**Product:** dual IGBT half-bridge module, 1200 V, 1200 A

**Who needs it and why**
- Builders of drives and wind-turbine converters use three per inverter.
- They want one module that fits their present heat sinks, busbars and driver boards.

**Volume and cost**
- 50,000 a year.
- Factory cost at most €170, of which at most €45 for everything except the silicon.

**Electrical and thermal**
- 1200 A continuous with the mounting face at 75 °C; junctions at most 175 °C.
- Internal DC loop below 25 nH.
- 4 kV for one minute, circuit to heat sink.
- Temperature sensor, 5 kΩ at 25 °C.

**Must fit** (positions from the footprint's middle, across / along, mm)
- Footprint 172 x 89 mm; ten M5 screws with 10 mm washers, at 39 mm pitch in two rows 73 mm apart.
- Busbars, M8, 10 N·m, on the centre line: output at -17.5 and 0.5, DC plus at 37.5, DC minus at 74.5.
- Driver, M4, 2 N·m: lower gate pair -36.8 / -64 and -53; upper gate pair 36.8 / -64 and -53; upper collector 36.8 / -14; sensor -36.8 / 14 and 25.
- Screws may reach 14 mm (M8) and 7 mm (M4) below the terminal faces.

**Size and mass**
- At most 42 mm high and 1 kg.
- Driver terminals at least 9 mm below the busbar terminals.

**Safety and handling**
- Live terminals to sink or mounting screws: 14 mm through air, 25 mm over surfaces.
- Between power terminals: 25 mm over surfaces.
- Each power terminal takes a 100 N upward pull.

**Environment**
- Guarded converter cabinet, with dust and vibration. Not repaired in service.

# The design

**What 1200 A asks for**

A switch that drops about 2.17 V at 1200 A makes 2600 W. I use eight 150 A IGBTs per switch, each with its own diode, so one IGBT sheds 325 W through 9 x 12 mm, or 3 W/mm². With the mounting face at 75 °C, the stack below may drop 100 K.

**Four small circuits or one large one**

The circuit needs a ceramic between it and the earthed base. One ceramic 161.5 mm long would shrink about 0.3 mm less than a copper base over 200 K after soldering (10 ppm/K difference). Four ceramics of 52 x 40 mm cut that to 0.1 mm on the longest side. Each carries a whole half bridge with two IGBTs and two diodes per switch, so each passes 300 A and can be tested before it is soldered down.

For the ceramic I compare aluminium nitride with alumina. At 3 W/mm², 0.38 mm of alumina drops about 48 K with no sideways spreading. Nitride would save some 40 K but costs several times as much. Adding 28 K for the copper, about 15 K for the solder and 3 K for the chip gives 94 K, just inside the limit for IGBT conduction alone, so the cost aim picks alumina. A 3 mm aluminium base would add about 20 K and break the limit. The base is therefore 3 mm copper, pressed so that it stays 0.1 mm convex between the screw rows and its middle meets the sink.

**Copper on the ceramic**

The tracks are 0.3 mm oxygen-free copper, blanked from foil and bonded in a pocketed furnace jig. Etching a full sheet would allow finer gaps but dissolves copper and needs a wet line. Gaps between power tracks are 1 mm or more, under gel, and 1 mm of ceramic stays bare all round.

Eight 0.4 mm copper wires serve each IGBT and diode pair, 1.0 mm² for 150 A. Every switch on every ceramic has its own 3 Ω gate resistor and 1 Ω emitter resistor. These damp ringing between the parallel circuits and limit load current in the sense line.

**Keeping the DC loop small**

Two DC strips side by side, 20 mm between middles, would have about 0.7 nH per millimetre of run. Laid flat on each other with 0.76 mm of aramid paper between, and facing over 6 mm, as they do ahead of the minus neck, they have about 0.16 nH/mm (µ0 x gap / width). At a 25 nH limit the flat pair wins.

Both bars are 2 mm copper. Their necks must rise to separate terminals, which would open the loop again. So the minus neck runs on beside the plus neck for 20.5 mm, 2 mm from face to face, with a thin wall of the cover between them.

The feet are held by the ceramics and the necks by the cover, so the legs must give. The plus legs are loops, the minus legs are steps, and the output bar stands on edge with slits beside its legs.

**Terminals that hold their own nuts**

Moulded-in studs would not take the customer's screws. Loose nuts in pockets do, if something stops them falling out. The tabs stand upright until their nuts have dropped in, and are then folded over them. A screw then lifts the nut 0.2 to 0.3 mm against the tab. The M8 pockets carry 10 N·m at six corners, about 220 N each. Closed wells below the nuts keep screw tips away from live parts.

The power tabs are at 36.8 mm and the driver tabs at 26 mm, so the driver can pass below the busbars.

**Two mouldings, because tools come from above**

A single housing would bury the welds and wire bonds. A low frame goes on first. It dams the gel, carries the seven driver terminals and leaves the circuits open to the bonder and the welding horn. The cover closes it last. Both are PA6-GF30 V0, which moulds thin ribs cheaply at this volume.

The gel fill is 92 ml. At roughly 0.1 %/K it swells 9 ml over 100 K, about 1 mm over the frame's 53 x 163 mm inside. The frame stands about 2 mm above the gel.

**Longer surface paths**

A driver tab is only 5.7 mm sideways from a mounting screw's head. Four grooves in each neighbouring screw recess, a moat and a rim lengthen the path. The grooves open sideways, so two mould slides form them. Three cross grooves, 8 mm deep, part neighbouring power terminals.

**Making and buying**

- The base is blanked, pierced, pressed to its bow, drilled for the case screws and nickel plated.
- Bars and driver terminals come from progressive dies, so each keeps one thickness and has bends of about that radius.
- Frame and cover are injection moulded with draft, mostly 1°, and cored walls.
- Alumina is tape cast and fired; the aramid paper is cut on a steel-rule die.
- Chips, resistors, thermistor, solder preforms, nuts and screws are bought.

**Order of assembly**

1. Bond copper to the ceramics, attach chips and resistors, bond the wires, test.
2. Solder the four circuits to the base and the thermistor to its pads, then link the gate and sense tracks.
3. Drop the M4 nuts into the frame and fold its tabs. Glue the frame down on its two pegs and bond its terminals.
4. Weld in the DC pair with its paper, then the output bar.
5. Pour the gel and lower the cover into it while wet, with silicone adhesive round the screw recesses and driver terminals and across both ends. Drive four 3 x 14 mm screws from below. Cure, then set the necks in epoxy.
6. Drop in the M8 nuts, fold the power tabs, test and label.

**Check against the brief**

- Footprint and mounting: met, 172 x 89 mm, ten 5.5 mm holes, recesses 11.2 mm across for the washers.
- Terminal positions: met, M8 on the centre line at -17.5, 0.5, 37.5 and 74.5; M4 at 36.8 mm to the brief's sides, at -64, -53, -14, 14 and 25.
- Height: met, 36.9 mm including the bow. Driver terminals are 10.8 mm lower: met.
- Screw reach: met, 16.3 mm for M8 and 8.5 mm for M4.
- Mass: met, about 870 g; the base alone is nearly 390 g.
- Air distance to the mounting screws: met, 17 mm in a straight line from a driver tab to a 5 mm head on a 1 mm washer.
- Surface path to the same head: met, about 29 mm (9.5 over moat and rim, 13 of wall down to the lowest groove, over 6 from the three grooves above it).
- Surface path between power terminals: met, over 30 mm round the ends of the cross grooves.
- 1200 A at 75 °C: not shown. The estimated IGBT junction is 169 °C without heat spreading, but switching loss and the smaller diodes (67 mm² against 108) must be worked out for the buyer's duty, then tested. Above 175 °C the ceramic must become nitride.
- DC loop: estimated 19 nH; to be tested.
- 4 kV: 10.5 kV/mm across the alumina; to be tested.
- Sensor: met by a bought 5 kΩ part.
- 100 N pull: the minus neck has about 130 mm² of straight bonded face, so 0.8 MPa. Its lever puts about 60 N on each rear case screw. To be tested.
- Tightening torque: 10 N·m puts about 45 N sideways on each case screw, and 2 N·m about 100 N on each corner of an M4 pocket; to be tested.
- Dust and vibration: to be tested.
- Cost: not costed. Alumina, stamped tracks and polyamide serve it, but prices must be summed against €170, and €45 without silicon, before release.

**What I accept**

- The DC necks carry 33 A/mm² at full current, and the minus neck about 38 at its narrowest; they rely on cool, wide busbars outside. This stays open until their temperature is worked out with the buyer's busbars; necks that run too hot must be thicker.
- Alumina on copper still works its solder at every heat cycle; life needs testing.
- The sensor's pads are only 1.5 mm from power copper, so the driver must treat the sensor as live. Whether the present boards do is a question for the buyer, not yet answered.
- The cover's long sides breathe, so the case is not hermetic.
- The module has no protection of its own; the driver must turn off a short circuit within 10 µs, which the buyer has yet to confirm.

design.py (build123d, millimetres) builds the pieces and their assembly, and ends with product, the parts list, where each made piece names the folder of its shop programs. Its other words: bodies: what moves as one, the first standing still; joins: how the copies of a body hold; order: each copy with the way it comes from, and how far; stands: false if it is held, hung or bolted down; mounted: what a wall, door or bench holds; part_of: the larger machine; yearly: how many are made in a year; spec: the ratings, loads, sizes and flows of such a product; tools: tool points with their payload; fills: oil, gas, sand, potting or vacuum in a vessel, not drawn.

FILE: design.py
"""Half-bridge IGBT module, 1200 V, 1200 A."""
from math import atan2, copysign, degrees, radians, tan

from build123d import *


# Baseplate; mates with a heat sink tapped M5 (holes to ISO 273)
BASE_W, BASE_L, BASE_T, BASE_R = 86, 169, 3, 6  # it lies within the cover's skirt
CROWN = 0.1  # the underside is convex between the screw rows: what soldering leaves of the pressed bow
HOLE_D, HOLE_X, HOLE_PITCH = 5.5, 36.5, 39
HOLE_YS = [HOLE_PITCH * n for n in range(-2, 3)]

# Case screws: from below, through the baseplate and the frame's ears, into bosses of the cover
CASE_SCREWS = [(side, y) for side in (-1, 1) for y in (-25.5, 58.5)]  # in line with the mounting holes
SCREW_D, SCREW_L, SCREW_PITCH, HEAD_D, HEAD_Z, DRIVE_W, DRIVE_H = 3, 14, 1.34, 5.5, 0.5, 0.7, 1.5
CLEAR_D, SINK_D, CORE_D, BOSS_D = 3.4, HEAD_D + 2 * HEAD_Z, 2.3, 6.4
EAR_W, EAR_Z = 8, 5
PEGS, PEG_X, PEG_HOLE, PEG_D, PEG_Z = CASE_SCREWS[::3], 29.4, 3, 2.85, 1  # two pegs locate the frame

# Cover; its skirt reaches down over the baseplate's edge
CASE_W, CASE_L, CASE_R = 89, 172, 2
SKIRT_Z, DECK_Z, EDGE_R, DRAFT = 1.8, 22, 0.7, 1
WALL, PLAY, SEAL_GAP = 2.2, 0.25, 0.2  # SEAL_GAP is the bond line round towers and necks
LEAD_IN, LEAD_ANGLE = 0.8, 25  # chamfers that guide the upright tabs
CEILING_Z = DECK_Z - WALL
RECESS_R = 5.6
SEAT_Y = HOLE_YS[-1] - RECESS_R  # beyond it the walls stand wholly on a bead of adhesive
GROOVE_Z, GROOVE_PITCH, GROOVE_H, GROOVE_DEPTH, GROOVES, GROOVE_END = 9.5, 3.1, 1.7, 1.2, 4, -83
GROOVED = {-1: HOLE_YS[:4], 1: HOLE_YS[:3]}  # the recesses beside a signal pad, left and right
RIDGE_W, RIDGE_FRONT, RIDGE_Z, RIDGE_WALL = 32.2, -31.8, 34.8, 1.5
RIDGE_CEILING_Z = 31.5
CUT_YS, CUT_PITCH, CUT_W, CUT_Z, CUT_R, CUTS = (19, 56), 5.9, 2.6, 26.7, 0.5, 3  # cross grooves between the power tabs
SLEEVE_Z, SLEEVE_XS = CUT_Z - RIDGE_WALL, (6.5, 10.5, -8)  # lower end and inner faces of the sleeves that hold the bars' necks
PROP_PITCH, PROP_T = 7, 2  # ribs that hold the DC plates down
BARRIER_X, BARRIER_T, BARRIER_YS, BARRIER_Z = 11.3, 1.4, (12, 64), 14.5  # a wall between the DC necks, down into the gel
TRAY_MARGIN, TRAY_Z = 1, 33.3
RIM_X, RIM_MARGIN, RIM_Z, RIM_W, RIM_R = 24.8, 8.2, 23.5, 1, 0.3
MOAT_Z = 21

# Power terminals; they take bars or lugs with M8 screws (ISO 261)
BAR_T, BAR_R, TAB_Z, TAB_TIP, TAB_MARGIN, TAB_HOLE, CORNER_R = 2, 1.6, 36.8, 10, 9, 8.8, 0.8
BEND_R = BAR_R + BAR_T / 2
MINUS_X, PLUS_X, OUTPUT_X = 11, 13.3, -12  # middle planes of the necks; the folds lie beyond the nuts' bearing faces
MINUS_YS, PLUS_YS, OUTPUT_YS = [74.5], [37.5], [-17.5, 0.5]  # screws
TERMINALS = [(MINUS_X, MINUS_YS), (PLUS_X, PLUS_YS), (OUTPUT_X, OUTPUT_YS)]
SCREW_YS = MINUS_YS + PLUS_YS + OUTPUT_YS
M8_D, M8_FLATS, M8_H, M8_FLANGE, M8_EDGE, M8_CONE = 8, 13, 8, 17.9, 1.2, 1.1  # flange nut, DIN 6923; rim drawn sharp
M8_Z = TRAY_Z + M8_EDGE  # the flange is uppermost; a screw lifts it against the tab
M8_WELL_D, M8_WELL_Z, BOSS_WALL = 9, 20.5, 1.7

# Signal terminals; they take a gate driver with M4 screws (ISO 261)
SIGNAL_X, SIGNAL_Z, SIGNAL_W, SIGNAL_T, SIGNAL_R, SIGNAL_HOLE = 36.8, 26, 8.2, 1, 1, 4.5
SIGNAL_LEG_X, SIGNAL_TIP_X, SIGNAL_TIP_R, WINDOW_W, WINDOW_L, SILL_Z = 28.3, 41.3, 2, 3, 3.2, 24.6
PADS = [(-1, [-64, -53]), (1, [-64, -53]), (1, [-14]), (-1, [14, 25])]  # lower gate, upper gate, collector, sensor
SIGNALS = [(side, y) for side, ys in PADS for y in ys]
TAIL_W, TAIL_X, TAIL_Z, WAIST_Z = 4, 23, 8.9, 12  # the tail is bent inward as a pad for a bond wire
M4_D, M4_FLATS, M4_H, M4_Z = 4, 7, 3.2, 21.6  # square nut, DIN 557
M4_WELL_D, M4_WELL_Z = 4.6, 17.5

# Frame: a dam for the gel, with four towers that rise through the cover
TOWER_X, TOWER_OUT_X, TOWER_MARGIN, TOWER_Z = 26.8, 41.6, 5.4, 24.2
FRAME_W, FRAME_L, FRAME_Z, FRAME_WALL, TOWER_WALL = 56.6, 166.8, 18.5, 1.8, 1.4
BEAD_W, BEAD_H = 0.7, 0.5  # rebate for the adhesive
LEDGE_Z, LEDGE_MARGIN = 6.4, 0.6  # a ledge under each signal terminal's tail
GEL_LITRES = 0.092  # 2 over the DC plates, 2 under the frame's rim

# Substrates: a whole half bridge on each, the upper switch on the right
SUBSTRATE_W, SUBSTRATE_L, SUBSTRATE_PITCH, SUBSTRATES = 52, 40, 40.5, 4
SUBSTRATE_YS = [SUBSTRATE_PITCH * (n - (SUBSTRATES - 1) / 2) for n in range(SUBSTRATES)]
SOLDER_T, COPPER_T, CERAMIC_T, CHIP_T = 0.2, 0.3, 0.38, 0.12
BACK_Z = BASE_T + SOLDER_T
CERAMIC_Z = BACK_Z + COPPER_T
TRACK_Z = CERAMIC_Z + CERAMIC_T
CHIP_Z = TRACK_Z + COPPER_T
BARE_RIM, GAP, TRACK_R = 1, 1, 0.4
COPPER_X, COPPER_Y = SUBSTRATE_W / 2 - BARE_RIM, SUBSTRATE_L / 2 - BARE_RIM
RAIL_W, RAIL_PITCH = 1.5, 2.2  # gate and sense tracks
GATE_X = COPPER_X - RAIL_W / 2
SENSE_X = GATE_X - RAIL_PITCH
FIELD_X, FIELD_Y = SENSE_X - RAIL_W / 2 - GAP, 10.5  # the copper under the chips
SWITCH_Y = -1.7  # the middle of the chips' fields; it leaves room for the minus foot beside the wires
FIELD_FRONT, FIELD_BACK = SWITCH_Y - FIELD_Y, SWITCH_Y + FIELD_Y
CHIP_W, CHIP_XS, IGBT_L, IGBT_Y, DIODE_L, DIODE_Y = 9, (5.6, 15.2), 12, 4, 7.4, -6.3
GATE_PAD_W, GATE_PAD_L, GATE_PAD_GAP, TOP_METAL_T = 2.2, 1.2, 0.2, 0.02
RESISTOR_W, RESISTOR_T = 1.5, 0.25  # one in each substrate's gate and sense branch, against ringing and cross currents
NTC_X, NTC_PAD_W, NTC_PAD_L, NTC_PITCH, NTC_SIZE = -17.6, 2.2, 5.3, 3.2, (3.2, 1.6, 1)
NTC_Y = SUBSTRATE_YS[2] - COPPER_Y + NTC_PAD_L / 2
NTC_PAD_XS = [NTC_X - NTC_PITCH / 2, NTC_X + NTC_PITCH / 2]

# Inside, each bar has a foot on every substrate; its last WELD_L lie open from above for the ultrasonic horn
FOOT_W, PLUS_FOOT_W, FOOT_Y, WELD_L = 6, 7, 18.6, 4  # FOOT_Y: a foot's outer edge, from its substrate's middle
MINUS_LEGS, PLUS_LEGS = [[(y + FOOT_Y - width, y + FOOT_Y) for y in SUBSTRATE_YS] for width in (FOOT_W, PLUS_FOOT_W)]
OUTPUT_LEGS = [(y - FOOT_Y, y - FOOT_Y + FOOT_W) for y in SUBSTRATE_YS]
FOOT_Z = CHIP_Z + BAR_T / 2
# The DC bars lie flat on each other under the gel; their necks rise out of it side by side, for a low inductance
SPACER_T, SPACER_LAP = 0.76, 1.5
PLUS_Z = FOOT_Z + 2 * BEND_R  # middle planes of the plates
MINUS_Z = PLUS_Z + BAR_T + SPACER_T
LOOP_X, PLUS_TOE_X = 0, 19.8  # a plus leg is a relief loop, whose foot runs back under the plates
STEP_X = -8.2  # a minus leg is a relief step
MINUS_TOE_X, OUTPUT_TOE_X = STEP_X - BEND_R - WELD_L, OUTPUT_X + BEND_R + WELD_L
PLATE_X, WIDE_X, NARROW_X, FLARE = -4.6, -11, 3.6, 6  # left edges of the plates, which widen as the current adds up
PLUS_ROOT, MINUS_ROOT, ROOT_Z, OVERHANG_Z = (18, 46.5), (26, 80.8), 17, 20.5  # where the necks leave the plates
LAP_X, LAP_Z, JOGGLE_Z, JOGGLE_ANGLE = 2 * BARRIER_X - PLUS_X, 24.4, 26, 30  # the minus neck is set in, to lap the plus one
JOGGLE = [(LAP_X, JOGGLE_Z), (MINUS_X, JOGGLE_Z + (MINUS_X - LAP_X) / tan(radians(JOGGLE_ANGLE)))]
# The output bar stands on edge; slits part its legs from the web, so that they give
WEB_Z, ARM_H, SLIT, STEM_W, WEB_TOP_Z, SHOULDER = 8, 4.7, 1.8, 9, CEILING_Z - 0.4, 3.4

# A stitch is (place along the wire, height of the face above the tracks)
WIRE_D, WIRE_R, WIRE_PITCH, WIRES, STITCH_L, LOOP_H = 0.4, 0.6, 1, 8, 1.4, 1.1
GATE_WIRE_Y, SENSE_WIRE_Y = 9, 7.5
POWER_STITCHES = [(-12.6, 0), (DIODE_Y, CHIP_T), (0, CHIP_T), (5.5, CHIP_T)]
GATE_STITCHES = [(x, CHIP_T) for x in CHIP_XS] + [(GATE_X, RESISTOR_T)]
SENSE_STITCHES = [(x, CHIP_T) for x in CHIP_XS] + [(SENSE_X, RESISTOR_T)]
LINK_STITCHES = [(-2.5, 0), (2.5, 0)]  # joins the gate and sense tracks of two substrates
TERMINAL_STITCHES, SENSOR_STITCHES = [[(0, 0), (reach, TAIL_Z - CHIP_Z)] for reach in (9, 21)]  # up to a terminal's tail
GATE_BOND_Y, SENSE_BOND_Y, COLLECTOR_BOND_AT = -73.8, -45.2, (16, -10.4)
LANDINGS = {  # the track and the place to which each signal terminal is bonded
    "Signal track-3": (-GATE_X, GATE_BOND_Y), "Signal track-4": (-SENSE_X, SENSE_BOND_Y),
    "Signal track-1": (GATE_X, GATE_BOND_Y), "Signal track-2": (SENSE_X, SENSE_BOND_Y),
    "Plus track-2": COLLECTOR_BOND_AT,
    **{f"Sensor pad-{n + 1}": (x, NTC_Y + STITCH_L) for n, x in enumerate(NTC_PAD_XS)}}

LABEL_W, LABEL_H, LABEL_T, LABEL_R, LABEL_Z = 55.5, 18, 0.1, 2.5, 11.3

UP = (Align.CENTER, Align.CENTER, Align.MIN)


def lean(height):
    """How far a drafted wall moves in over this height."""
    return height * tan(radians(DRAFT))


def span(ys, margin):
    """From a margin before the first place to a margin past the last."""
    return ys[0] - margin, ys[-1] + margin


def block(xs, ys, zs, radius=0, taper=DRAFT):
    """A drafted block; xs and ys are its sides at the first of zs."""
    with BuildPart() as prism:
        with BuildSketch(Plane.XY.offset(zs[0])) as plan:
            with Locations((sum(xs) / 2, sum(ys) / 2)):
                Rectangle(abs(xs[1] - xs[0]), ys[1] - ys[0])
            if radius:
                fillet(plan.vertices(), radius)
        extrude(amount=zs[1] - zs[0])
        if taper:
            walls = prism.faces() - prism.faces().filter_by(Plane.XY)
            draft(walls, Plane.XY.offset(zs[0]), taper if zs[1] > zs[0] else -taper)
    return prism.part


def plate(corners, thickness, radius):
    with BuildPart() as flat:
        with BuildSketch() as plan:
            Polygon(*corners, align=None)
            fillet(plan.vertices(), radius)
        extrude(amount=thickness, dir=(0, 0, 1))
    return flat.part


def oblong(width, length):
    return [(-width / 2, -length / 2), (width / 2, -length / 2), (width / 2, length / 2), (-width / 2, length / 2)]


def make_baseplate():
    """Pressed to a bow before the substrates are soldered on; its top is drawn flat"""
    with BuildPart() as base:
        with BuildSketch(Plane.XY.offset(-CROWN)):
            RectangleRounded(BASE_W, BASE_L, BASE_R)
            with GridLocations(2 * HOLE_X, HOLE_PITCH, 2, len(HOLE_YS)):
                Circle(HOLE_D / 2, mode=Mode.SUBTRACT)
            with Locations([(side * PEG_X, y) for side, y in PEGS]):
                Circle(PEG_HOLE / 2, mode=Mode.SUBTRACT)
        extrude(amount=CROWN + BASE_T)
        with Locations([Pos(side * HOLE_X, y, -CROWN) * Rot(X=180) for side, y in CASE_SCREWS]):
            CounterSinkHole(CLEAR_D / 2, SINK_D / 2 + CROWN, counter_sink_angle=90)
        with BuildSketch(Plane.XZ):
            with BuildLine():
                bow = ThreePointArc((-2 * HOLE_X, 3 * CROWN), (0, -CROWN), (2 * HOLE_X, 3 * CROWN))
                Polyline(bow @ 1, (0, BASE_W), bow @ 0)
            make_face()
        extrude(amount=BASE_L, both=True, mode=Mode.INTERSECT)
    return base.part


def recess(side, y, radius):
    """The room round a mounting screw, flared for the side slide; the corner ones are open to the ends."""
    reach = 2 * RECESS_R
    with BuildSketch() as room:
        with BuildLine():
            arc = CenterArc((HOLE_X, y), radius, 90 + DRAFT, 180 - 2 * DRAFT)
            far = PolarLine(arc @ 0, reach, DRAFT)
            near = PolarLine(arc @ 1, reach, -DRAFT)
            Line(far @ 1, near @ 1)
        make_face()
        if abs(y) == HOLE_YS[-1]:
            with Locations((HOLE_X - radius, y)):
                Rectangle(radius + reach, reach, align=(Align.MIN, Align.MIN if y > 0 else Align.MAX))
        if side < 0:
            mirror(about=Plane.YZ, mode=Mode.REPLACE)
    return room.sketch


def case_body(inset, top):
    """The case's drafted outline, set in by a wall, from the skirt up."""
    with BuildPart() as body:
        with BuildSketch(Plane.XY.offset(SKIRT_Z)) as plan:
            Rectangle(CASE_W - 2 * inset, CASE_L - 2 * inset)
            add([recess(side, y, RECESS_R + inset) for side in (-1, 1) for y in HOLE_YS], mode=Mode.SUBTRACT)
            across, along = plan.vertices().group_by(Axis.X), plan.vertices().group_by(Axis.Y)
            fillet(across[0] + across[-1] + along[0] + along[-1], EDGE_R if inset else CASE_R)
        extrude(amount=top - SKIRT_Z)
        draft(body.faces() - body.faces().filter_by(Plane.XY), Plane.XY.offset(SKIRT_Z), DRAFT)
    return body.part


def anvil(x, ys):
    """A lip beside a neck's slot, with its rounded face at x; it clears the nuts' flanges."""
    with BuildPart() as lip:
        add(block((x, x - copysign(WALL, x)), span(ys, TAB_MARGIN), (RIDGE_CEILING_Z, TAB_Z - BAR_T)))
        fillet(lip.edges().group_by(Axis.Z)[-1].sort_by(Axis.X)[-1 if x > 0 else 0], BAR_R)
        with Locations([(0, y, TRAY_Z) for y in ys]):
            Cylinder(M8_FLANGE / 2 + PLAY, M8_H, align=UP, mode=Mode.SUBTRACT)
    return lip.part


def ridge():
    """The raised middle of the cover, blended into the deck, with its cross grooves."""
    half, back = RIDGE_W / 2, CASE_L / 2 - lean(DECK_Z - SKIRT_Z)
    with BuildPart() as raised:
        add(block((-half - 1, half + 1), (RIDGE_FRONT - 1, back + 1), (CEILING_Z, DECK_Z)))
        add(block((-half, half), (RIDGE_FRONT, back), (DECK_Z, RIDGE_Z), CASE_R))
        levels = raised.faces().filter_by(Plane.XY).sort_by(Axis.Z)
        fillet(levels[1].inner_wires()[0].edges() + levels[2].edges(), EDGE_R)
        split(bisect_by=Plane((0, back, DECK_Z), z_dir=(0, 1, lean(1))), keep=Keep.BOTTOM)
        with BuildSketch(Plane.YZ) as cut:
            with Locations([(y, CUT_Z) for y in CUT_YS]), GridLocations(CUT_PITCH, 0, CUTS, 1):
                Trapezoid(CUT_W + 2 * lean(TAB_Z - CUT_Z), TAB_Z - CUT_Z, 90 + DRAFT, align=UP[1:])
            with Locations((0, RIDGE_Z)):
                Rectangle(CASE_L, WALL, align=UP[1:])
            fillet(cut.vertices().group_by(Axis.Y)[1].sort_by(Axis.X)[1:-1], CUT_R)
        extrude(amount=RIDGE_W, both=True, mode=Mode.SUBTRACT)
        for x, ys in TERMINALS:  # a shallow tray under each tab, and the rounded anvil over which the tab is folded
            side = copysign(1, x)
            add(block((x, -side * (TAB_TIP + TRAY_MARGIN)), span(ys, TAB_MARGIN + TRAY_MARGIN), (RIDGE_Z, TRAY_Z), EDGE_R), mode=Mode.SUBTRACT)
            add(anvil(x - side * (BAR_T / 2 + SEAL_GAP), ys))
    return raised.part


def cover_hollow():
    """All that is cored out of the cover from below."""
    half, cuts = RIDGE_W / 2 - RIDGE_WALL, CUT_PITCH + CUT_W / 2 + RIDGE_WALL
    front, back = RIDGE_FRONT + RIDGE_WALL, CASE_L / 2 - WALL - lean(CEILING_Z - SKIRT_Z)
    floor_z = M8_Z - M8_H - BOSS_WALL
    in_ridge = block((-half, half), (front, back), (CEILING_Z, RIDGE_CEILING_Z), EDGE_R)
    with BuildPart() as hollow:
        add(block(span([0], BASE_W / 2 + PLAY), span([0], BASE_L / 2 + PLAY), (SKIRT_Z, BASE_T + BEAD_H), BASE_R))
        seat = split(case_body(WALL / 2, CEILING_Z), Plane.XY.offset(BASE_T + CROWN), mode=Mode.PRIVATE)
        seat &= block(span([0], CASE_W / 2), span([0], SEAT_Y), (SKIRT_Z, DECK_Z), taper=-DRAFT)
        add(seat, mode=Mode.SUBTRACT)  # it clears the plate's bow, and leaves a rebate for the adhesive round each screw recess and across the ends
        add(case_body(WALL, CEILING_Z))
        add(in_ridge)
        add(block(span([0], half + EDGE_R), (front, back - WALL), (CEILING_Z, CEILING_Z + 2 * LEAD_IN), taper=LEAD_ANGLE))
        for y in CUT_YS:  # floor and cheeks of the cross grooves
            add(block((-RIDGE_W, RIDGE_W), span([y], cuts), (RIDGE_CEILING_Z, SLEEVE_Z)), mode=Mode.SUBTRACT)
        with BuildSketch(Plane.XY.offset(RIDGE_CEILING_Z)):  # nut bosses, tied to each other and to the cheeks
            with Locations([(0, y) for y in SCREW_YS]):
                RegularPolygon(M8_FLATS / 2 + PLAY + BOSS_WALL, 6, major_radius=False, rotation=30)
                Rectangle(M8_D, 2 * (TAB_MARGIN + RIDGE_WALL))
        extrude(amount=floor_z - RIDGE_CEILING_Z, taper=DRAFT, mode=Mode.SUBTRACT)
        with BuildSketch(Plane.XY.offset(floor_z)):
            with Locations([(0, y) for y in SCREW_YS]):
                Circle(M8_WELL_D / 2 + BOSS_WALL)
        extrude(amount=M8_WELL_Z - BOSS_WALL - floor_z, taper=DRAFT, mode=Mode.SUBTRACT)
        with Locations([(0, y) for y in MINUS_YS + PLUS_YS]), GridLocations(0, PROP_PITCH, 1, 2):
            add(block((0, LAP_X - BEND_R - PLAY), span([0], PROP_T / 2), (SLEEVE_Z, MINUS_Z + BAR_T / 2)), mode=Mode.SUBTRACT)
        for (x, ys), face in zip(TERMINALS, SLEEVE_XS):  # a sleeve round each neck, with a lead-in for the upright tab
            add(block((face, copysign(RIDGE_W, x)), span(ys, TAB_MARGIN + 2 * WALL), (RIDGE_CEILING_Z, SLEEVE_Z)), mode=Mode.SUBTRACT)
            add(block(span([x], BAR_T / 2 + SEAL_GAP), span(ys, TAB_MARGIN + SEAL_GAP), (TAB_Z, SLEEVE_Z), taper=-DRAFT / 2))
            mouth = span([x], BAR_T / 2 + LEAD_IN), span(ys, TAB_MARGIN + LEAD_IN)
            add(block(*mouth, (SLEEVE_Z, SLEEVE_Z + 2 * LEAD_IN), taper=LEAD_ANGLE) & in_ridge)
        inner, along = LAP_X - BAR_T / 2 - 2 * SEAL_GAP, span(MINUS_YS, TAB_MARGIN + 2 * SEAL_GAP)
        add(block((inner, MINUS_X + BAR_T / 2 + LEAD_IN), along, (SLEEVE_Z, SKIRT_Z), taper=-DRAFT / 2))  # the minus tab's way up the back wall
        ramp = Plane((inner, 0, JOGGLE_Z + SEAL_GAP), z_dir=(1, 0, -tan(radians(JOGGLE_ANGLE))))
        add(block((inner, MINUS_X), along, (SLEEVE_Z, RIDGE_CEILING_Z)).split(ramp))  # room for its joggle
        add(block(span([BARRIER_X], BARRIER_T / 2), BARRIER_YS, (CUT_Z, BARRIER_Z)), mode=Mode.SUBTRACT)
        with Locations([(side * HOLE_X, y, EAR_Z) for side, y in CASE_SCREWS]):  # bosses for the case screws
            Cone(BOSS_D / 2, BOSS_D / 2 + lean(CEILING_Z - EAR_Z), CEILING_Z - EAR_Z, align=UP, mode=Mode.SUBTRACT)
            Cone(CORE_D / 2 + lean(SCREW_L) / 2, CORE_D / 2, SCREW_L, align=UP)
    return hollow.part


def creepage_grooves():
    """Grooves round the signal pads and in the recesses beside them; they open toward the side slides."""
    depth, flare = GROOVE_DEPTH + lean(GROOVE_Z), lean(CASE_W / 2) / 2
    with BuildPart() as grooves:
        with BuildSketch():
            add([recess(side, y, RECESS_R + depth) for side, ys in GROOVED.items() for y in ys])
            with Locations([(side * CASE_W / 2, (ys[0] // HOLE_PITCH + 0.5) * HOLE_PITCH) for side, ys in PADS]):
                Rectangle(2 * depth, HOLE_PITCH)  # along the outer face under each pad
            with Locations((0, GROOVE_END)):
                Rectangle(CASE_L, CASE_L, align=(Align.CENTER, Align.MAX), mode=Mode.SUBTRACT)
        extrude(amount=DECK_Z)
        with BuildSketch(Plane.XZ):
            narrow, wide = GROOVE_H / 2 - flare, GROOVE_H / 2 + flare
            with Locations([(0, GROOVE_Z + n * GROOVE_PITCH) for n in range(GROOVES)]):
                Polygon((0, -narrow), (CASE_W, -wide), (CASE_W, wide), (0, narrow), align=None)
            mirror(about=Plane.YZ)
        extrude(amount=CASE_L / 2, both=True, mode=Mode.INTERSECT)
    return grooves.part


def make_cover():
    with BuildPart() as cover:
        add(case_body(0, DECK_Z))
        fillet(cover.edges().group_by(Axis.Z)[-1], EDGE_R)
        add(ridge())
        outline = case_body(0, RIM_Z)
        for side, ys in PADS:  # a rim and a moat round each tower
            rim = outline & block((side * RIM_X, side * CASE_W), span(ys, RIM_MARGIN), (CEILING_Z, RIM_Z), RIM_W)
            add(rim.fillet(RIM_R, rim.edges().group_by(Axis.Z)[-1]))
            moat_xs = side * (RIM_X + RIM_W), side * (CASE_W / 2 - lean(RIM_Z) - RIM_W)
            add(block(moat_xs, span(ys, RIM_MARGIN - RIM_W - PLAY), (RIM_Z, MOAT_Z), EDGE_R), mode=Mode.SUBTRACT)
            window_xs = side * (TOWER_X - SEAL_GAP), side * (TOWER_OUT_X + SEAL_GAP)
            add(block(window_xs, span(ys, TOWER_MARGIN + SEAL_GAP), (TOWER_Z, CEILING_Z), EDGE_R, -DRAFT), mode=Mode.SUBTRACT)
        add(cover_hollow(), mode=Mode.SUBTRACT)
        add(creepage_grooves(), mode=Mode.SUBTRACT)
        with BuildSketch(Plane.XY.offset(M8_Z)):  # nut pockets
            with Locations([(0, y) for y in SCREW_YS]):
                RegularPolygon(M8_FLATS / 2 + PLAY, 6, major_radius=False, rotation=30)
        extrude(amount=-M8_H, taper=DRAFT, mode=Mode.SUBTRACT)
        with Locations([(0, y, TRAY_Z - M8_CONE) for y in SCREW_YS]):  # seats for the flanges
            Cone(M8_FLATS / 2 - PLAY, M8_FLANGE / 2 + PLAY, M8_CONE, align=UP, mode=Mode.SUBTRACT)
        with Locations([(0, y, M8_WELL_Z) for y in SCREW_YS]):  # blind wells for the screws' tips
            Cone(M8_WELL_D / 2, M8_WELL_D / 2 + lean(M8_H), M8_H, align=UP, mode=Mode.SUBTRACT)
    return cover.part


def ledge_room(side, y, z):
    """The room over a signal terminal's ledge, from z up."""
    xs = side * (TAIL_X - LEDGE_MARGIN), side * (FRAME_W / 2 - FRAME_WALL + lean(FRAME_Z - TAIL_Z))
    return block(xs, span([y], TAIL_W / 2 + LEDGE_MARGIN), (FRAME_Z, z))


def frame_hollow():
    """All that is cored out of the frame from below."""
    inner_x, outer_x = SIGNAL_LEG_X + SIGNAL_T / 2 + TOWER_WALL, TOWER_OUT_X + lean(TOWER_Z) - FRAME_WALL
    pocket_x, boss = SIGNAL_X - M4_FLATS / 2 - TOWER_WALL, M4_WELL_D / 2 + FRAME_WALL
    with BuildPart() as hollow:
        for side, ys in PADS:
            inside = span(ys, TOWER_MARGIN - TOWER_WALL)
            add(block((side * inner_x, side * outer_x), inside, (BASE_T, TOWER_Z - FRAME_WALL), EDGE_R))
            under_nuts = block((side * pocket_x, side * CASE_W / 2), span(ys, RIM_MARGIN), (TOWER_Z, M4_Z - TOWER_WALL))
            add(under_nuts, mode=Mode.SUBTRACT)
        add(block(span([0], FRAME_W / 2 - FRAME_WALL), span([0], FRAME_L / 2 - FRAME_WALL), (BASE_T, FRAME_Z), EDGE_R))
        land = FRAME_WALL - BEAD_W
        add(block(span([0], FRAME_W / 2 - land), span([0], FRAME_L / 2 - land), (BASE_T, BASE_T + BEAD_H), land))
        for side, y in SIGNALS:  # a boss round the screw's well, a ledge for the tail
            xs = side * (SIGNAL_X - boss), side * CASE_W / 2
            add(block(xs, span([y], boss), (M4_Z, M4_WELL_Z - FRAME_WALL)), mode=Mode.SUBTRACT)
            add(ledge_room(side, y, LEDGE_Z), mode=Mode.SUBTRACT)
    return hollow.part


def upright_terminals():
    """The signal terminals as they stand in the frame's mould."""
    blank = make_signal_terminal(folded=False)
    return [place * blank for place in signal_places()]


def frame_body():
    with BuildPart() as frame:
        add(block(span([0], FRAME_W / 2), span([0], FRAME_L / 2), (BASE_T, FRAME_Z), CASE_R))
        for side, ys in PADS:
            tower = block((side * TOWER_X, side * TOWER_OUT_X), span(ys, TOWER_MARGIN), (TOWER_Z, BASE_T), EDGE_R, -DRAFT)
            add(tower.fillet(RIM_R, tower.edges().group_by(Axis.Z)[-1]))
        for side, y in CASE_SCREWS:  # ears, clamped under the cover's bosses
            add(block((side * TOWER_X, side * (HOLE_X + EAR_W / 2)), span([y], EAR_W / 2), (BASE_T, EAR_Z), EDGE_R))
            with Locations((side * HOLE_X, y, EAR_Z)):
                Hole(CLEAR_D / 2)
        with Locations([(side * PEG_X, y, PEG_Z) for side, y in PEGS]):
            Cylinder(PEG_D / 2, BASE_T - PEG_Z, align=UP)
        chamfer(frame.edges().group_by(Axis.Z)[0], PLAY)
        add(frame_hollow(), mode=Mode.SUBTRACT)
        for side, y in SIGNALS:  # the top of the ledge, the nut's pocket, the screw's well
            pocket = (M4_FLATS + PLAY) / 2
            add(ledge_room(side, y, TAIL_Z - SIGNAL_T), mode=Mode.SUBTRACT)
            add(block(span([side * SIGNAL_X], pocket), span([y], pocket), (M4_Z, TOWER_Z), taper=-DRAFT), mode=Mode.SUBTRACT)
            with Locations((side * SIGNAL_X, y, M4_WELL_Z)):
                Cone(M4_WELL_D / 2, M4_WELL_D / 2 + lean(M4_Z - M4_WELL_Z), M4_Z - M4_WELL_Z, align=UP, mode=Mode.SUBTRACT)
    return frame.part


def make_frame():
    with BuildPart() as frame:
        add(frame_body())
        add(upright_terminals(), mode=Mode.SUBTRACT)
    return frame.part


def bent_strip(path, width, thickness=BAR_T, radius=BAR_R):
    """Strip bent along a middle line of (x, z)."""
    with BuildPart() as strip:
        with BuildSketch(Plane.XZ):
            with BuildLine():
                FilletPolyline(path, radius=radius + thickness / 2)
            trace(line_width=thickness)
        extrude(amount=width / 2, both=True)
    return strip.part


def upright_z(x):
    """The height of a tab's tip before it is folded."""
    return TAB_Z - BAR_T / 2 + (radians(90) - 2) * BEND_R + abs(x) + TAB_TIP


def neck(x, ys, start, outline, folded):
    """The upright part of a bar, from its lower bends in start to its tab, which is folded after the cover is on."""
    high = TAB_Z - BAR_T / 2
    tip = (-copysign(TAB_TIP, x), high) if folded else (x, upright_z(x))
    with BuildPart() as upright:
        add(bent_strip(start + [(x, high)] * folded + [tip], CASE_L))
        with BuildSketch(Plane.YZ) as side:
            Polygon(*outline, align=None)
            fillet(side.vertices().filter_by_position(Axis.Y, WEB_Z, RIDGE_Z), CORNER_R)
        extrude(amount=CASE_W / 2, both=True, mode=Mode.INTERSECT)
        ends = [Vector(tip[0], y, tip[1]) for y in span(ys, TAB_MARGIN)]
        fillet([upright.edges().sort_by_distance(end)[0] for end in ends], CORNER_R)
        with BuildSketch(Plane.XY.offset(high) if folded else Plane.YZ.offset(x)):
            with Locations([(0, y) if folded else (y, tip[1] - TAB_TIP) for y in ys]):
                Circle(TAB_HOLE / 2)
        extrude(amount=BAR_T, both=True, mode=Mode.SUBTRACT)
    return upright.part


def neck_outline(x, ys, root):
    """A DC neck from the side, as (y, z): the plus one flares toward its root, the minus one laps it and reaches out over the frame."""
    near, far = span(ys, TAB_MARGIN)
    overhang = [(root[1], OVERHANG_Z), (far, OVERHANG_Z)] if far > root[1] else []
    shoulder = [(near, LAP_Z), (root[0], LAP_Z)] if overhang else [(near, SLEEVE_Z), (root[0], ROOT_Z)]
    return [(root[1], CHIP_Z), *overhang, (far, upright_z(x)), (near, upright_z(x)), *shoulder, (root[0], CHIP_Z)]


def stubs(legs, edge, bend):
    """Corners of a plate's left edge, from the back, with a stub up to each leg's bend."""
    return [corner for a, b in reversed(legs) for corner in ((edge, b), (bend, b), (bend, a), (edge, a))][:-1]


def minus_plan():
    """The minus plate from above; it widens to the left where the neck takes its right edge."""
    (front, back), root, right = MINUS_ROOT, LAP_X - BEND_R, PLUS_X - BEND_R - GAP
    left, start, end = stubs(MINUS_LEGS, PLATE_X, STEP_X + BEND_R), OUTPUT_LEGS[-1][1] + GAP, MINUS_LEGS[-1][0] - SLIT
    wing = [(PLATE_X, end), (WIDE_X, end - FLARE), (WIDE_X, start + FLARE), (PLATE_X, start)]
    return [(right, MINUS_LEGS[0][0]), (right, front - FLARE), (root - GAP, front - SLIT), (root - GAP, front),
            (root, front), (root, back), (root - GAP, back), *left[:4], *wing, *left[4:]]


def plus_plan():
    """The plus plate from above, with a like wing."""
    (front, back), root, right = PLUS_ROOT, PLUS_X - BEND_R, PLUS_X + BAR_T / 2
    left, start, end = stubs(PLUS_LEGS, NARROW_X, LOOP_X + BEND_R), PLUS_LEGS[1][1] + SLIT, PLUS_LEGS[2][0] - SLIT
    wing = [(NARROW_X, end), (PLATE_X + SPACER_LAP, end - FLARE), (PLATE_X + SPACER_LAP, start + FLARE), (NARROW_X, start)]
    return [(right, PLUS_LEGS[0][0]), (right, front - FLARE), (root - GAP, front - SLIT), (root - GAP, front), (root, front),
            (root, back), (root - GAP, back), (root - GAP, back + SLIT), (right, back + FLARE), (right, PLUS_LEGS[-1][1]),
            *left[1:8], *wing, *left[8:]]


def output_outline():
    """The output bar from the side, as (y, z): long outer legs, inner legs on arms, and shoulders under the cover's sleeve."""
    (a0, b0), (a1, b1), (a2, b2), (a3, b3) = OUTPUT_LEGS
    (near, far), (front, back) = span(OUTPUT_YS, TAB_MARGIN), span(OUTPUT_YS, TAB_MARGIN + SHOULDER)
    stem, low, high, top = span([(b1 + a2) / 2], STEM_W / 2), WEB_Z + ARM_H, WEB_Z + ARM_H + SLIT, upright_z(OUTPUT_X)

    def web(start, end):
        return [(start + SLIT, high), (start + SLIT, WEB_Z), (end - SLIT, WEB_Z), (end - SLIT, high)]

    return [(a0, CHIP_Z), (b0, CHIP_Z), (b0, high), *web(b0, a1), (stem[0], high), (stem[0], low), (a1, low),
            (a1, CHIP_Z), (b1, CHIP_Z), (b1, WEB_Z), (a2, WEB_Z), (a2, CHIP_Z), (b2, CHIP_Z),
            (b2, low), (stem[1], low), (stem[1], high), *web(b2, a3), (a3, high), (a3, CHIP_Z), (b3, CHIP_Z),
            (b3, WEB_TOP_Z), (back, WEB_TOP_Z), (back, SLEEVE_Z), (far, SLEEVE_Z), (far, top),
            (near, top), (near, SLEEVE_Z), (front, SLEEVE_Z), (front, WEB_TOP_Z), (a0, WEB_TOP_Z)]


# A DC bar: its neck, joggle, screws and root; its plate's height and plan; its legs and where they turn down
MINUS_BAR = (MINUS_X, JOGGLE, MINUS_YS, LAP_X, MINUS_ROOT, MINUS_Z, minus_plan(), MINUS_LEGS, STEP_X)
PLUS_BAR = (PLUS_X, [], PLUS_YS, PLUS_X, PLUS_ROOT, PLUS_Z, plus_plan(), PLUS_LEGS, LOOP_X)


def dc_bar(x, joggle, ys, root_x, root, z, corners, legs, leg_x, leg, folded):
    bends = leg_x + BEND_R, root_x - BEND_R
    with BuildPart() as busbar:
        with BuildSketch(Plane.XY.offset(z)) as plan:
            Polygon(*corners, align=None)
            fillet([corner for corner in plan.vertices() if all(abs(corner.X - bend) > PLAY for bend in bends)], CORNER_R)
        extrude(amount=BAR_T / 2, both=True)
        with Locations([(0, sum(edges) / 2) for edges in legs]):
            add(leg)
        add(neck(x, ys, [(root_x - BEND_R - GAP, z), (root_x, z), *joggle], neck_outline(x, ys, root), folded))
    return busbar.part


def make_minus_bar(folded=True):
    step = bent_strip([(PLATE_X, MINUS_Z), (STEP_X, MINUS_Z), (STEP_X, FOOT_Z), (MINUS_TOE_X, FOOT_Z)], FOOT_W)
    return dc_bar(*MINUS_BAR, step, folded)


def make_plus_bar(folded=True):
    with BuildPart() as loop:
        with BuildSketch(Plane.XZ):
            with BuildLine():
                turn = CenterArc((LOOP_X + BEND_R, FOOT_Z + BEND_R), BEND_R, 90, 180)
                Line(turn @ 1, (PLUS_TOE_X, FOOT_Z))
            trace(line_width=BAR_T)
        extrude(amount=PLUS_FOOT_W / 2, both=True)
    return dc_bar(*PLUS_BAR, loop.part, folded)


def make_output_bar(folded=True):
    return neck(OUTPUT_X, OUTPUT_YS, [(OUTPUT_TOE_X, FOOT_Z), (OUTPUT_X, FOOT_Z)], output_outline(), folded)


def spacer_outline():
    """It stands out all round where the DC plates face each other."""
    right, (front, back) = PLUS_X - BEND_R, span(PLUS_LEGS[0] + PLUS_LEGS[-1], SPACER_LAP)
    return [(PLATE_X, front), (right, front), (right, back), (PLATE_X, back)]


def make_bar_spacer():
    return plate(spacer_outline(), SPACER_T, CORNER_R)


def signal_places():
    return [Pos(side * SIGNAL_X, y) * Rot(Z=90 - 90 * side) for side, y in SIGNALS]


def unfolded_z(x):
    """The height at which the place x of a signal tab stands before the tab is folded."""
    return SIGNAL_Z - SIGNAL_T / 2 + (radians(90) - 2) * (SIGNAL_R + SIGNAL_T / 2) + x - SIGNAL_LEG_X


def make_signal_terminal(folded=True):
    """Moulded into the frame upright, then folded over its nut; z is the screw's axis."""
    leg, low, high = SIGNAL_LEG_X - SIGNAL_X, TAIL_Z - SIGNAL_T / 2, SIGNAL_Z - SIGNAL_T / 2
    tip = (SIGNAL_TIP_X - SIGNAL_X, high) if folded else (leg, unfolded_z(SIGNAL_TIP_X))
    lintel = unfolded_z(SIGNAL_LEG_X - SIGNAL_T / 2 + WINDOW_L)
    with BuildPart() as terminal:
        add(bent_strip([(TAIL_X - SIGNAL_X, low), (leg, low)] + [(leg, high)] * folded + [tip], SIGNAL_W, SIGNAL_T, SIGNAL_R))
        fillet([terminal.edges().sort_by_distance((tip[0], y, tip[1]))[0] for y in span([0], SIGNAL_W / 2)], SIGNAL_TIP_R)
        with Locations([(leg, y) for y in span([0], TAIL_W)]):  # the narrow tail
            Box(2 * SIGNAL_W, TAIL_W, WAIST_Z, align=UP, mode=Mode.SUBTRACT)
        with Locations((leg - SIGNAL_T / 2, 0, SILL_Z)):  # window through the fold
            Box(2 * WINDOW_L, WINDOW_W, lintel - SILL_Z, align=UP, mode=Mode.SUBTRACT)
        with Locations(Pos(Z=high) if folded else Pos(leg, 0, unfolded_z(SIGNAL_X)) * Rot(Y=90)):
            Hole(SIGNAL_HOLE / 2)
    return terminal.part


def make_ceramic():
    with BuildPart() as ceramic:
        Box(SUBSTRATE_W, SUBSTRATE_L, CERAMIC_T, align=UP)
    return ceramic.part


# The tracks are stamped and bonded in a pocketed furnace jig that sets their gaps, not etched after bonding
NOTCH_X = NTC_PAD_XS[1] + NTC_PAD_W / 2 + 1.5 * GAP
BACK_COPPER = oblong(2 * COPPER_X, 2 * COPPER_Y)
PLUS_TRACK = [(GAP / 2, FIELD_FRONT), (FIELD_X, FIELD_FRONT), (FIELD_X, COPPER_Y), (GAP / 2, COPPER_Y)]
MINUS_TRACK = [(-FIELD_X, FIELD_BACK + GAP), (-GAP, FIELD_BACK + GAP), (-GAP, COPPER_Y), (-FIELD_X, COPPER_Y)]
OUTPUT_TRACK = [(NOTCH_X, -COPPER_Y), (FIELD_X, -COPPER_Y), (FIELD_X, FIELD_FRONT - GAP), (-GAP / 2, FIELD_FRONT - GAP),
                (-GAP / 2, FIELD_BACK), (-FIELD_X, FIELD_BACK), (-FIELD_X, FIELD_FRONT), (NOTCH_X, FIELD_FRONT)]
SIGNAL_TRACK = oblong(RAIL_W, 2 * COPPER_Y)
SENSOR_PAD = oblong(NTC_PAD_W, NTC_PAD_L)


def make_back_copper():
    return plate(BACK_COPPER, COPPER_T, TRACK_R)


def make_plus_track():
    return plate(PLUS_TRACK, COPPER_T, TRACK_R)


def make_minus_track():
    return plate(MINUS_TRACK, COPPER_T, TRACK_R)


def make_output_track():
    return plate(OUTPUT_TRACK, COPPER_T, TRACK_R)


def make_signal_track():
    return plate(SIGNAL_TRACK, COPPER_T, TRACK_R)


def make_sensor_pad():
    return plate(SENSOR_PAD, COPPER_T, TRACK_R)


def make_solder_preform():
    return plate(BACK_COPPER, SOLDER_T, TRACK_R)


def wire_path(stitches):
    """Corners of a bond wire's middle line: flat at each stitch, with a loop at 45 degrees between."""
    corners, top = [], LOOP_H + max(face for _, face in stitches)
    for at, face in stitches:
        a, b = span([at], STITCH_L / 2)
        corners += [(a - top + face, top), (a, face), (b, face), (b + top - face, top)]
    return [(u, z + WIRE_D / 2) for u, z in corners[1:-1]]


def bond_wire(stitches):
    with BuildPart() as wire:
        with BuildLine(Plane.XZ) as path:
            FilletPolyline(wire_path(stitches), radius=WIRE_R)
        start, z = wire_path(stitches)[0]
        with BuildSketch(Plane((start, 0, z), z_dir=(1, 0, 0))):
            Circle(WIRE_D / 2)
        sweep(path=path.wire())
    return wire.part


def make_power_bond():
    return bond_wire(POWER_STITCHES)


def make_gate_bond():
    return bond_wire(GATE_STITCHES)


def make_sense_bond():
    return bond_wire(SENSE_STITCHES)


def make_link_bond():
    return bond_wire(LINK_STITCHES)


def make_terminal_bond():
    return bond_wire(TERMINAL_STITCHES)


def make_sensor_bond():
    return bond_wire(SENSOR_STITCHES)


def make_igbt():
    with BuildPart() as chip:
        Box(CHIP_W, IGBT_L, CHIP_T, align=UP)  # collector below, emitter on top
        with BuildSketch(Plane.XY.offset(CHIP_T)), Locations((0, GATE_WIRE_Y - IGBT_Y)):  # a gap in the top metal parts off the gate pad
            Rectangle(GATE_PAD_W + 2 * GATE_PAD_GAP, GATE_PAD_L + 2 * GATE_PAD_GAP)
            Rectangle(GATE_PAD_W, GATE_PAD_L, mode=Mode.SUBTRACT)
        extrude(amount=-TOP_METAL_T, mode=Mode.SUBTRACT)
    return chip.part


def make_diode():
    with BuildPart() as chip:
        Box(CHIP_W, DIODE_L, CHIP_T, align=UP)  # cathode below, anode on top
    return chip.part


def make_resistor():
    with BuildPart() as chip:
        Box(RESISTOR_W, RESISTOR_W, RESISTOR_T, align=UP)  # one contact below, one on top
    return chip.part


def make_thermistor():
    with BuildPart() as chip:
        Box(*NTC_SIZE, align=UP)
    return chip.part


def make_power_nut():
    with BuildPart() as nut:
        with BuildSketch():
            RegularPolygon(M8_FLATS / 2, 6, major_radius=False, rotation=30)
        extrude(amount=M8_H)
        Cylinder(M8_FLANGE / 2, M8_EDGE, align=UP)
        with Locations((0, 0, M8_EDGE)):
            Cone(M8_FLANGE / 2, M8_FLATS / 2 - PLAY, M8_CONE, align=UP)
        Hole(M8_D / 2)
        Cone(0.55 * M8_D, M8_D / 2, 0.05 * M8_D, align=UP, mode=Mode.SUBTRACT)
    return nut.part


def make_signal_nut():
    with BuildPart() as nut:
        Box(M4_FLATS, M4_FLATS, M4_H, align=UP)
        Hole(M4_D / 2)
    return nut.part


def make_case_screw():
    with BuildPart() as screw:
        Cone(HEAD_D / 2, SCREW_D / 2, (HEAD_D - SCREW_D) / 2, align=UP)
        Cylinder(SCREW_D / 2, SCREW_L, align=UP)
        with BuildSketch():  # cross recess
            Rectangle(SCREW_D - DRIVE_W, DRIVE_W)
            Rectangle(DRIVE_W, SCREW_D - DRIVE_W)
        extrude(amount=DRIVE_H, mode=Mode.SUBTRACT)
    return screw.part


def make_label():
    return plate(oblong(LABEL_W, LABEL_H), LABEL_T, LABEL_R)

if __name__ == "__main__":
    substrates = [Pos(0, y) for y in SUBSTRATE_YS]
    switches = [place * Pos(Y=SWITCH_Y) * Rot(Z=turn) for place in substrates for turn in (0, 180)]  # upper, lower
    columns = [place * Pos(x, 0, CHIP_Z) for place in switches for x in CHIP_XS]
    wire_row = [place * Rot(Z=90) for place in GridLocations(WIRE_PITCH, 0, WIRES, 1)]
    rails = [side * x for side in (1, -1) for x in (GATE_X, SENSE_X)]
    landings = [Pos(x, y, CHIP_Z) * Rot(Z=degrees(atan2(tail_y - y, side * GATE_X - x)))
                for (x, y), (side, tail_y) in zip(LANDINGS.values(), SIGNALS)]
    preform, back, ceramic, rail, pad = make_solder_preform(), make_back_copper(), make_ceramic(), make_signal_track(), make_sensor_pad()
    plus, minus, output, igbt, diode = make_plus_track(), make_minus_track(), make_output_track(), make_igbt(), make_diode()
    power, gate, sense, link = make_power_bond(), make_gate_bond(), make_sense_bond(), make_link_bond()
    terminal, signal_nut, power_nut = make_signal_terminal(), make_signal_nut(), make_power_nut()
    resistor, terminal_bond, screw = make_resistor(), make_terminal_bond(), make_case_screw()
    assembly = Compound(children=[
        Location() * make_baseplate(),  # Baseplate-1
        *[place * Pos(Z=BASE_T) * preform for place in substrates],  # Solder preform
        *[place * Pos(Z=BACK_Z) * back for place in substrates],  # Back copper
        *[place * Pos(Z=CERAMIC_Z) * ceramic for place in substrates],  # Ceramic
        *[place * Pos(Z=TRACK_Z) * plus for place in substrates],  # Plus track
        *[place * Pos(Z=TRACK_Z) * minus for place in substrates],  # Minus track
        *[place * Pos(Z=TRACK_Z) * output for place in substrates],  # Output track
        *[place * Pos(x, 0, TRACK_Z) * rail for place in substrates for x in rails],  # Signal track
        *[Pos(x, NTC_Y, TRACK_Z) * pad for x in NTC_PAD_XS],  # Sensor pad
        Pos(NTC_X, NTC_Y - NTC_SIZE[1], CHIP_Z) * make_thermistor(),  # Thermistor-1
        *[place * Pos(GATE_X, GATE_WIRE_Y, CHIP_Z) * resistor for place in switches],  # Gate resistor
        *[place * Pos(SENSE_X, SENSE_WIRE_Y, CHIP_Z) * resistor for place in switches],  # Emitter resistor
        *[place * Pos(Y=IGBT_Y) * igbt for place in columns],  # IGBT
        *[place * Pos(Y=DIODE_Y) * diode for place in columns],  # Diode
        *[place * lane * power for place in columns for lane in wire_row],  # Power bond
        *[place * Pos(0, GATE_WIRE_Y, CHIP_Z) * gate for place in switches],  # Gate bond
        *[place * Pos(0, SENSE_WIRE_Y, CHIP_Z) * sense for place in switches],  # Sense bond
        *[place * Pos(x, SUBSTRATE_PITCH / 2, CHIP_Z) * Rot(Z=90) * link for place in substrates[:-1] for x in rails],  # Link bond
        Location() * make_frame(),  # Frame-1
        *[Pos(side * SIGNAL_X, y, M4_Z) * signal_nut for side, y in SIGNALS],  # Signal nut
        *[place * terminal for place in signal_places()],  # Signal terminal
        *[place * terminal_bond for place in landings[:-1]],  # Terminal bond
        landings[-1] * make_sensor_bond(),  # Sensor bond-1
        Location() * make_minus_bar(),  # Minus bar-1
        Pos(Z=PLUS_Z + BAR_T / 2) * make_bar_spacer(),  # Bar spacer-1
        Location() * make_plus_bar(),  # Plus bar-1
        Location() * make_output_bar(),  # Output bar-1
        Location() * make_cover(),  # Cover-1
        *[Pos(side * HOLE_X, y, HEAD_Z) * screw for side, y in CASE_SCREWS],  # Case screw
        *[Pos(0, y, M8_Z) * Rot(X=180) * power_nut for y in SCREW_YS],  # Power nut
        Pos(0, lean(LABEL_Z - SKIRT_Z) - CASE_L / 2, LABEL_Z) * Rot(X=90 - DRAFT) * make_label(),  # Label-1
    ])


def copies(piece, count, lot=0):
    """The names in one lot of a piece's copies."""
    return [f"{piece}-{lot * count + n + 1}" for n in range(count)]


def down(names, travel=45):
    return {"put": names, "from": [0, 0, 1], "travel": travel}


def tracks(n):
    """The top copper of substrate n."""
    pads = copies("Sensor pad", 2) if n == 2 else []
    return [f"{net} track-{n + 1}" for net in ("Plus", "Output", "Minus")] + copies("Signal track", 4, n) + pads


def substrate_joins(n):
    top = tracks(n)
    joins = [[name, f"Ceramic-{n + 1}", "braze"] for name in top + [f"Back copper-{n + 1}"]]
    joins += [[f"Solder preform-{n + 1}", name, "solder"] for name in (f"Back copper-{n + 1}", "Baseplate-1")]
    joins += [[f"{net} bar-1", f"{net} track-{n + 1}", "weld"] for net in ("Plus", "Output", "Minus")]
    for switch, collector, emitter in ((2 * n, top[0], top[1]), (2 * n + 1, top[1], top[2])):
        for column in (2 * switch, 2 * switch + 1):
            chips = [f"IGBT-{column + 1}", f"Diode-{column + 1}"]
            joins += [[chip, collector, "solder"] for chip in chips]
            joins += [[wire, name, "weld"] for wire in copies("Power bond", WIRES, column) for name in chips + [emitter]]
        for wire, kind, track in zip(("Gate bond", "Sense bond"), ("Gate", "Emitter"), copies("Signal track", 2, switch)):
            resistor = f"{kind} resistor-{switch + 1}"
            joins += [[resistor, track, "solder"]]
            joins += [[f"{wire}-{switch + 1}", name, "weld"] for name in copies("IGBT", 2, switch) + [resistor]]
    if n:
        joins += [[wire, track, "weld"] for lot in (n - 1, n) for wire, track in zip(copies("Link bond", 4, n - 1), copies("Signal track", 4, lot))]
    return joins


def substrate_steps(n):
    bonds = copies("Power bond", 4 * WIRES, n) + copies("Gate bond", 2, n) + copies("Sense bond", 2, n)
    chips = copies("IGBT", 4, n) + copies("Diode", 4, n) + copies("Gate resistor", 2, n) + copies("Emitter resistor", 2, n)
    layers = [f"Ceramic-{n + 1}"], tracks(n), chips, bonds
    return {"group": f"substrate {n + 1}", "steps": [{"put": [f"Back copper-{n + 1}"]}, *[down(layer, 5) for layer in layers]]}


def made(name, material, finish, **more):
    return {name: {"folder": name.lower().replace(" ", "_"), "material": material, "finish": finish, **more}}


HOUSING = "PA6-GF30 V0"
SILICON = {"material": "copper-metallised silicon", "finish": "copper"}
BARS = ["Minus bar-1", "Plus bar-1", "Output bar-1"]
SIGNAL_TERMINALS = copies("Signal terminal", len(SIGNALS))
SIGNAL_BONDS = copies("Terminal bond", len(SIGNALS) - 1) + ["Sensor bond-1"]

product = {
    "name": "Half-bridge IGBT module, 1200 V, 1200 A",
    "yearly": 50000,
    "part_of": "power converter",
    "pieces": {
        **made("Baseplate", "copper ETP", "nickel"),
        **made("Cover", HOUSING, "#2b2b33 plastic"),
        **made("Frame", HOUSING, "#2b2b33 plastic"),
        **made("Minus bar", "copper ETP", "nickel", set=True),
        **made("Plus bar", "copper ETP", "nickel", set=True),
        **made("Output bar", "copper ETP", "nickel", set=True),
        **made("Bar spacer", "aramid paper", "#e6dcc0 plastic"),
        **made("Signal terminal", "brass C260", "nickel", set=True),
        **made("Ceramic", "ceramic Al2O3", "white ceramic"),
        **made("Back copper", "copper OFHC", "copper"),
        **made("Plus track", "copper OFHC", "copper"),
        **made("Minus track", "copper OFHC", "copper"),
        **made("Output track", "copper OFHC", "copper"),
        **made("Signal track", "copper OFHC", "copper"),
        **made("Sensor pad", "copper OFHC", "copper"),
        **made("Power bond", "copper OFHC", "copper"),
        **made("Gate bond", "copper OFHC", "copper"),
        **made("Sense bond", "copper OFHC", "copper"),
        **made("Link bond", "copper OFHC", "copper"),
        **made("Terminal bond", "copper OFHC", "copper"),
        **made("Sensor bond", "copper OFHC", "copper"),
        **made("Label", "polyester film", "white plastic"),
        "IGBT": {"bought": "IGBT chip 1200 V 150 A, 9 x 12, copper top metal", **SILICON, "grams": 0.03},
        "Diode": {"bought": "diode chip 1200 V 150 A, 9 x 7.4, copper top metal", **SILICON, "grams": 0.02},
        **{f"{kind} resistor": {"bought": f"silicon chip resistor {ohms} ohm 2 W, 1.5 x 1.5, back contact, bondable top", **SILICON, "grams": 0.002}
           for kind, ohms in (("Gate", 3), ("Emitter", 1))},
        "Thermistor": {"bought": "NTC thermistor 5 kohm, size 1206", "finish": "black plastic", "grams": 0.02},
        "Solder preform": {"bought": "solder preform SnSb5, 50 x 38 x 0.2", "finish": "tin", "grams": 2.8},
        "Case screw": {"bought": "countersunk thread-forming screw for plastics 3 x 14, zinc plated", "finish": "zinc steel", "material": "steel",
                       "threads": [{"male": True, "d": SCREW_D, "pitch": -SCREW_PITCH, "from": [0, 0, DRIVE_H], "to": [0, 0, SCREW_L]}]},
        "Power nut": {"bought": "flange nut M8, smooth, class 8, zinc plated, DIN 6923", "finish": "zinc steel", "material": "steel",
                      "threads": [{"male": False, "d": M8_D, "pitch": 1.25, "from": [0, 0, 0], "to": [0, 0, M8_H]}]},
        "Signal nut": {"bought": "square nut M4, zinc plated, DIN 557", "finish": "zinc steel", "material": "steel",
                       "threads": [{"male": False, "d": M4_D, "pitch": 0.7, "from": [0, 0, 0], "to": [0, 0, M4_H]}]},
    },
    "bodies": {"module": ["Baseplate-1"]},
    "joins": [
        *[join for n in range(SUBSTRATES) for join in substrate_joins(n)],
        *[["Thermistor-1", name, "solder"] for name in copies("Sensor pad", 2)],
        *[["Frame-1", name, "overmould"] for name in SIGNAL_TERMINALS],
        *[[wire, name, "weld"] for wire, *ends in zip(SIGNAL_BONDS, SIGNAL_TERMINALS, LANDINGS) for name in ends],
        ["Frame-1", "Baseplate-1", "glue"],  # an unbroken bead of silicone adhesive
        ["Cover-1", "Baseplate-1", "glue"],  # neutral silicone round the screw recesses, and across both ends up to the frame's foot; the long sides breathe
        ["Cover-1", "Frame-1", "glue"],  # sealed round the towers, so that leakage current must cross the grooves
        *[[name, "Cover-1", "glue"] for name in BARS],  # heat-cured epoxy anchors and seals each neck in its sleeve
        ["Bar spacer-1", "Minus bar-1", "glue"], ["Bar spacer-1", "Plus bar-1", "glue"],
        ["Label-1", "Cover-1", "glue"],
    ],
    "order": [
        *[substrate_steps(n) for n in range(SUBSTRATES)],
        {"put": ["Baseplate-1"]},
        down(copies("Solder preform", SUBSTRATES)),
        *[down([f"@substrate {n + 1}"]) for n in range(SUBSTRATES)],
        down(["Thermistor-1"]),
        down(copies("Link bond", 4 * (SUBSTRATES - 1))),
        {"group": "frame", "steps": [{"put": SIGNAL_TERMINALS}, down(["Frame-1"]),
                                     down(copies("Signal nut", len(SIGNALS)))]},  # then the tabs are folded
        down(["@frame"]),
        down(SIGNAL_BONDS),
        {"group": "DC bars", "steps": [{"put": ["Plus bar-1"]}, down(["Bar spacer-1"], 60), down(["Minus bar-1"], 60)]},
        down(["@DC bars"]),
        down(["Output bar-1"]),
        down(["Cover-1"], 65),  # into the wet gel; after its cure the necks are bonded
        {"put": copies("Case screw", len(CASE_SCREWS)), "from": [0, 0, -1], "travel": 20},
        *[down([name]) for name in copies("Power nut", len(SCREW_YS))],  # then the tabs are folded
        {"put": ["Label-1"], "from": [0, -1, 0], "travel": 10},
    ],
    "fills": [{"in": "Frame-1", "of": "silicone gel", "litres": GEL_LITRES}],
    "stands": False, "mounted": ["Baseplate-1"],  # bolted to the heat sink, which earths it; the converter has the fuse and guard
    "spec": {"volts": 1200, "amps": 1200, "ka": 4.8, "watts_lost": 2600, "cooling": "baseplate on a heat sink", "ip": 0, "grams": 870,
             "size": [CASE_L, CASE_W, TAB_Z],
             "loads": [{"on": name, "newtons": 100, "way": [0, 0, 1], "at": [0, ys[0], TAB_Z]}  # a busbar's pull
                       for name, (_, ys) in zip(BARS, TERMINALS)],
             "mates": [["Baseplate-1", "module 89"],  # the trade's 172 x 89 outline, ten holes on 39 x 73
                       *[[name, "lug M8", [0, y, TAB_Z], [0, 0, 1]]
                         for name, (_, ys) in zip(BARS, TERMINALS) for y in ys],
                       ["Power nut-1", "M8"], *[[name, "M4"] for name in copies("Signal nut", len(SIGNALS))]],
             "swap": {"pull": [0, 0, 1], "grip": "Cover-1", "release": "screws", "live": False, "tools": True}},
}
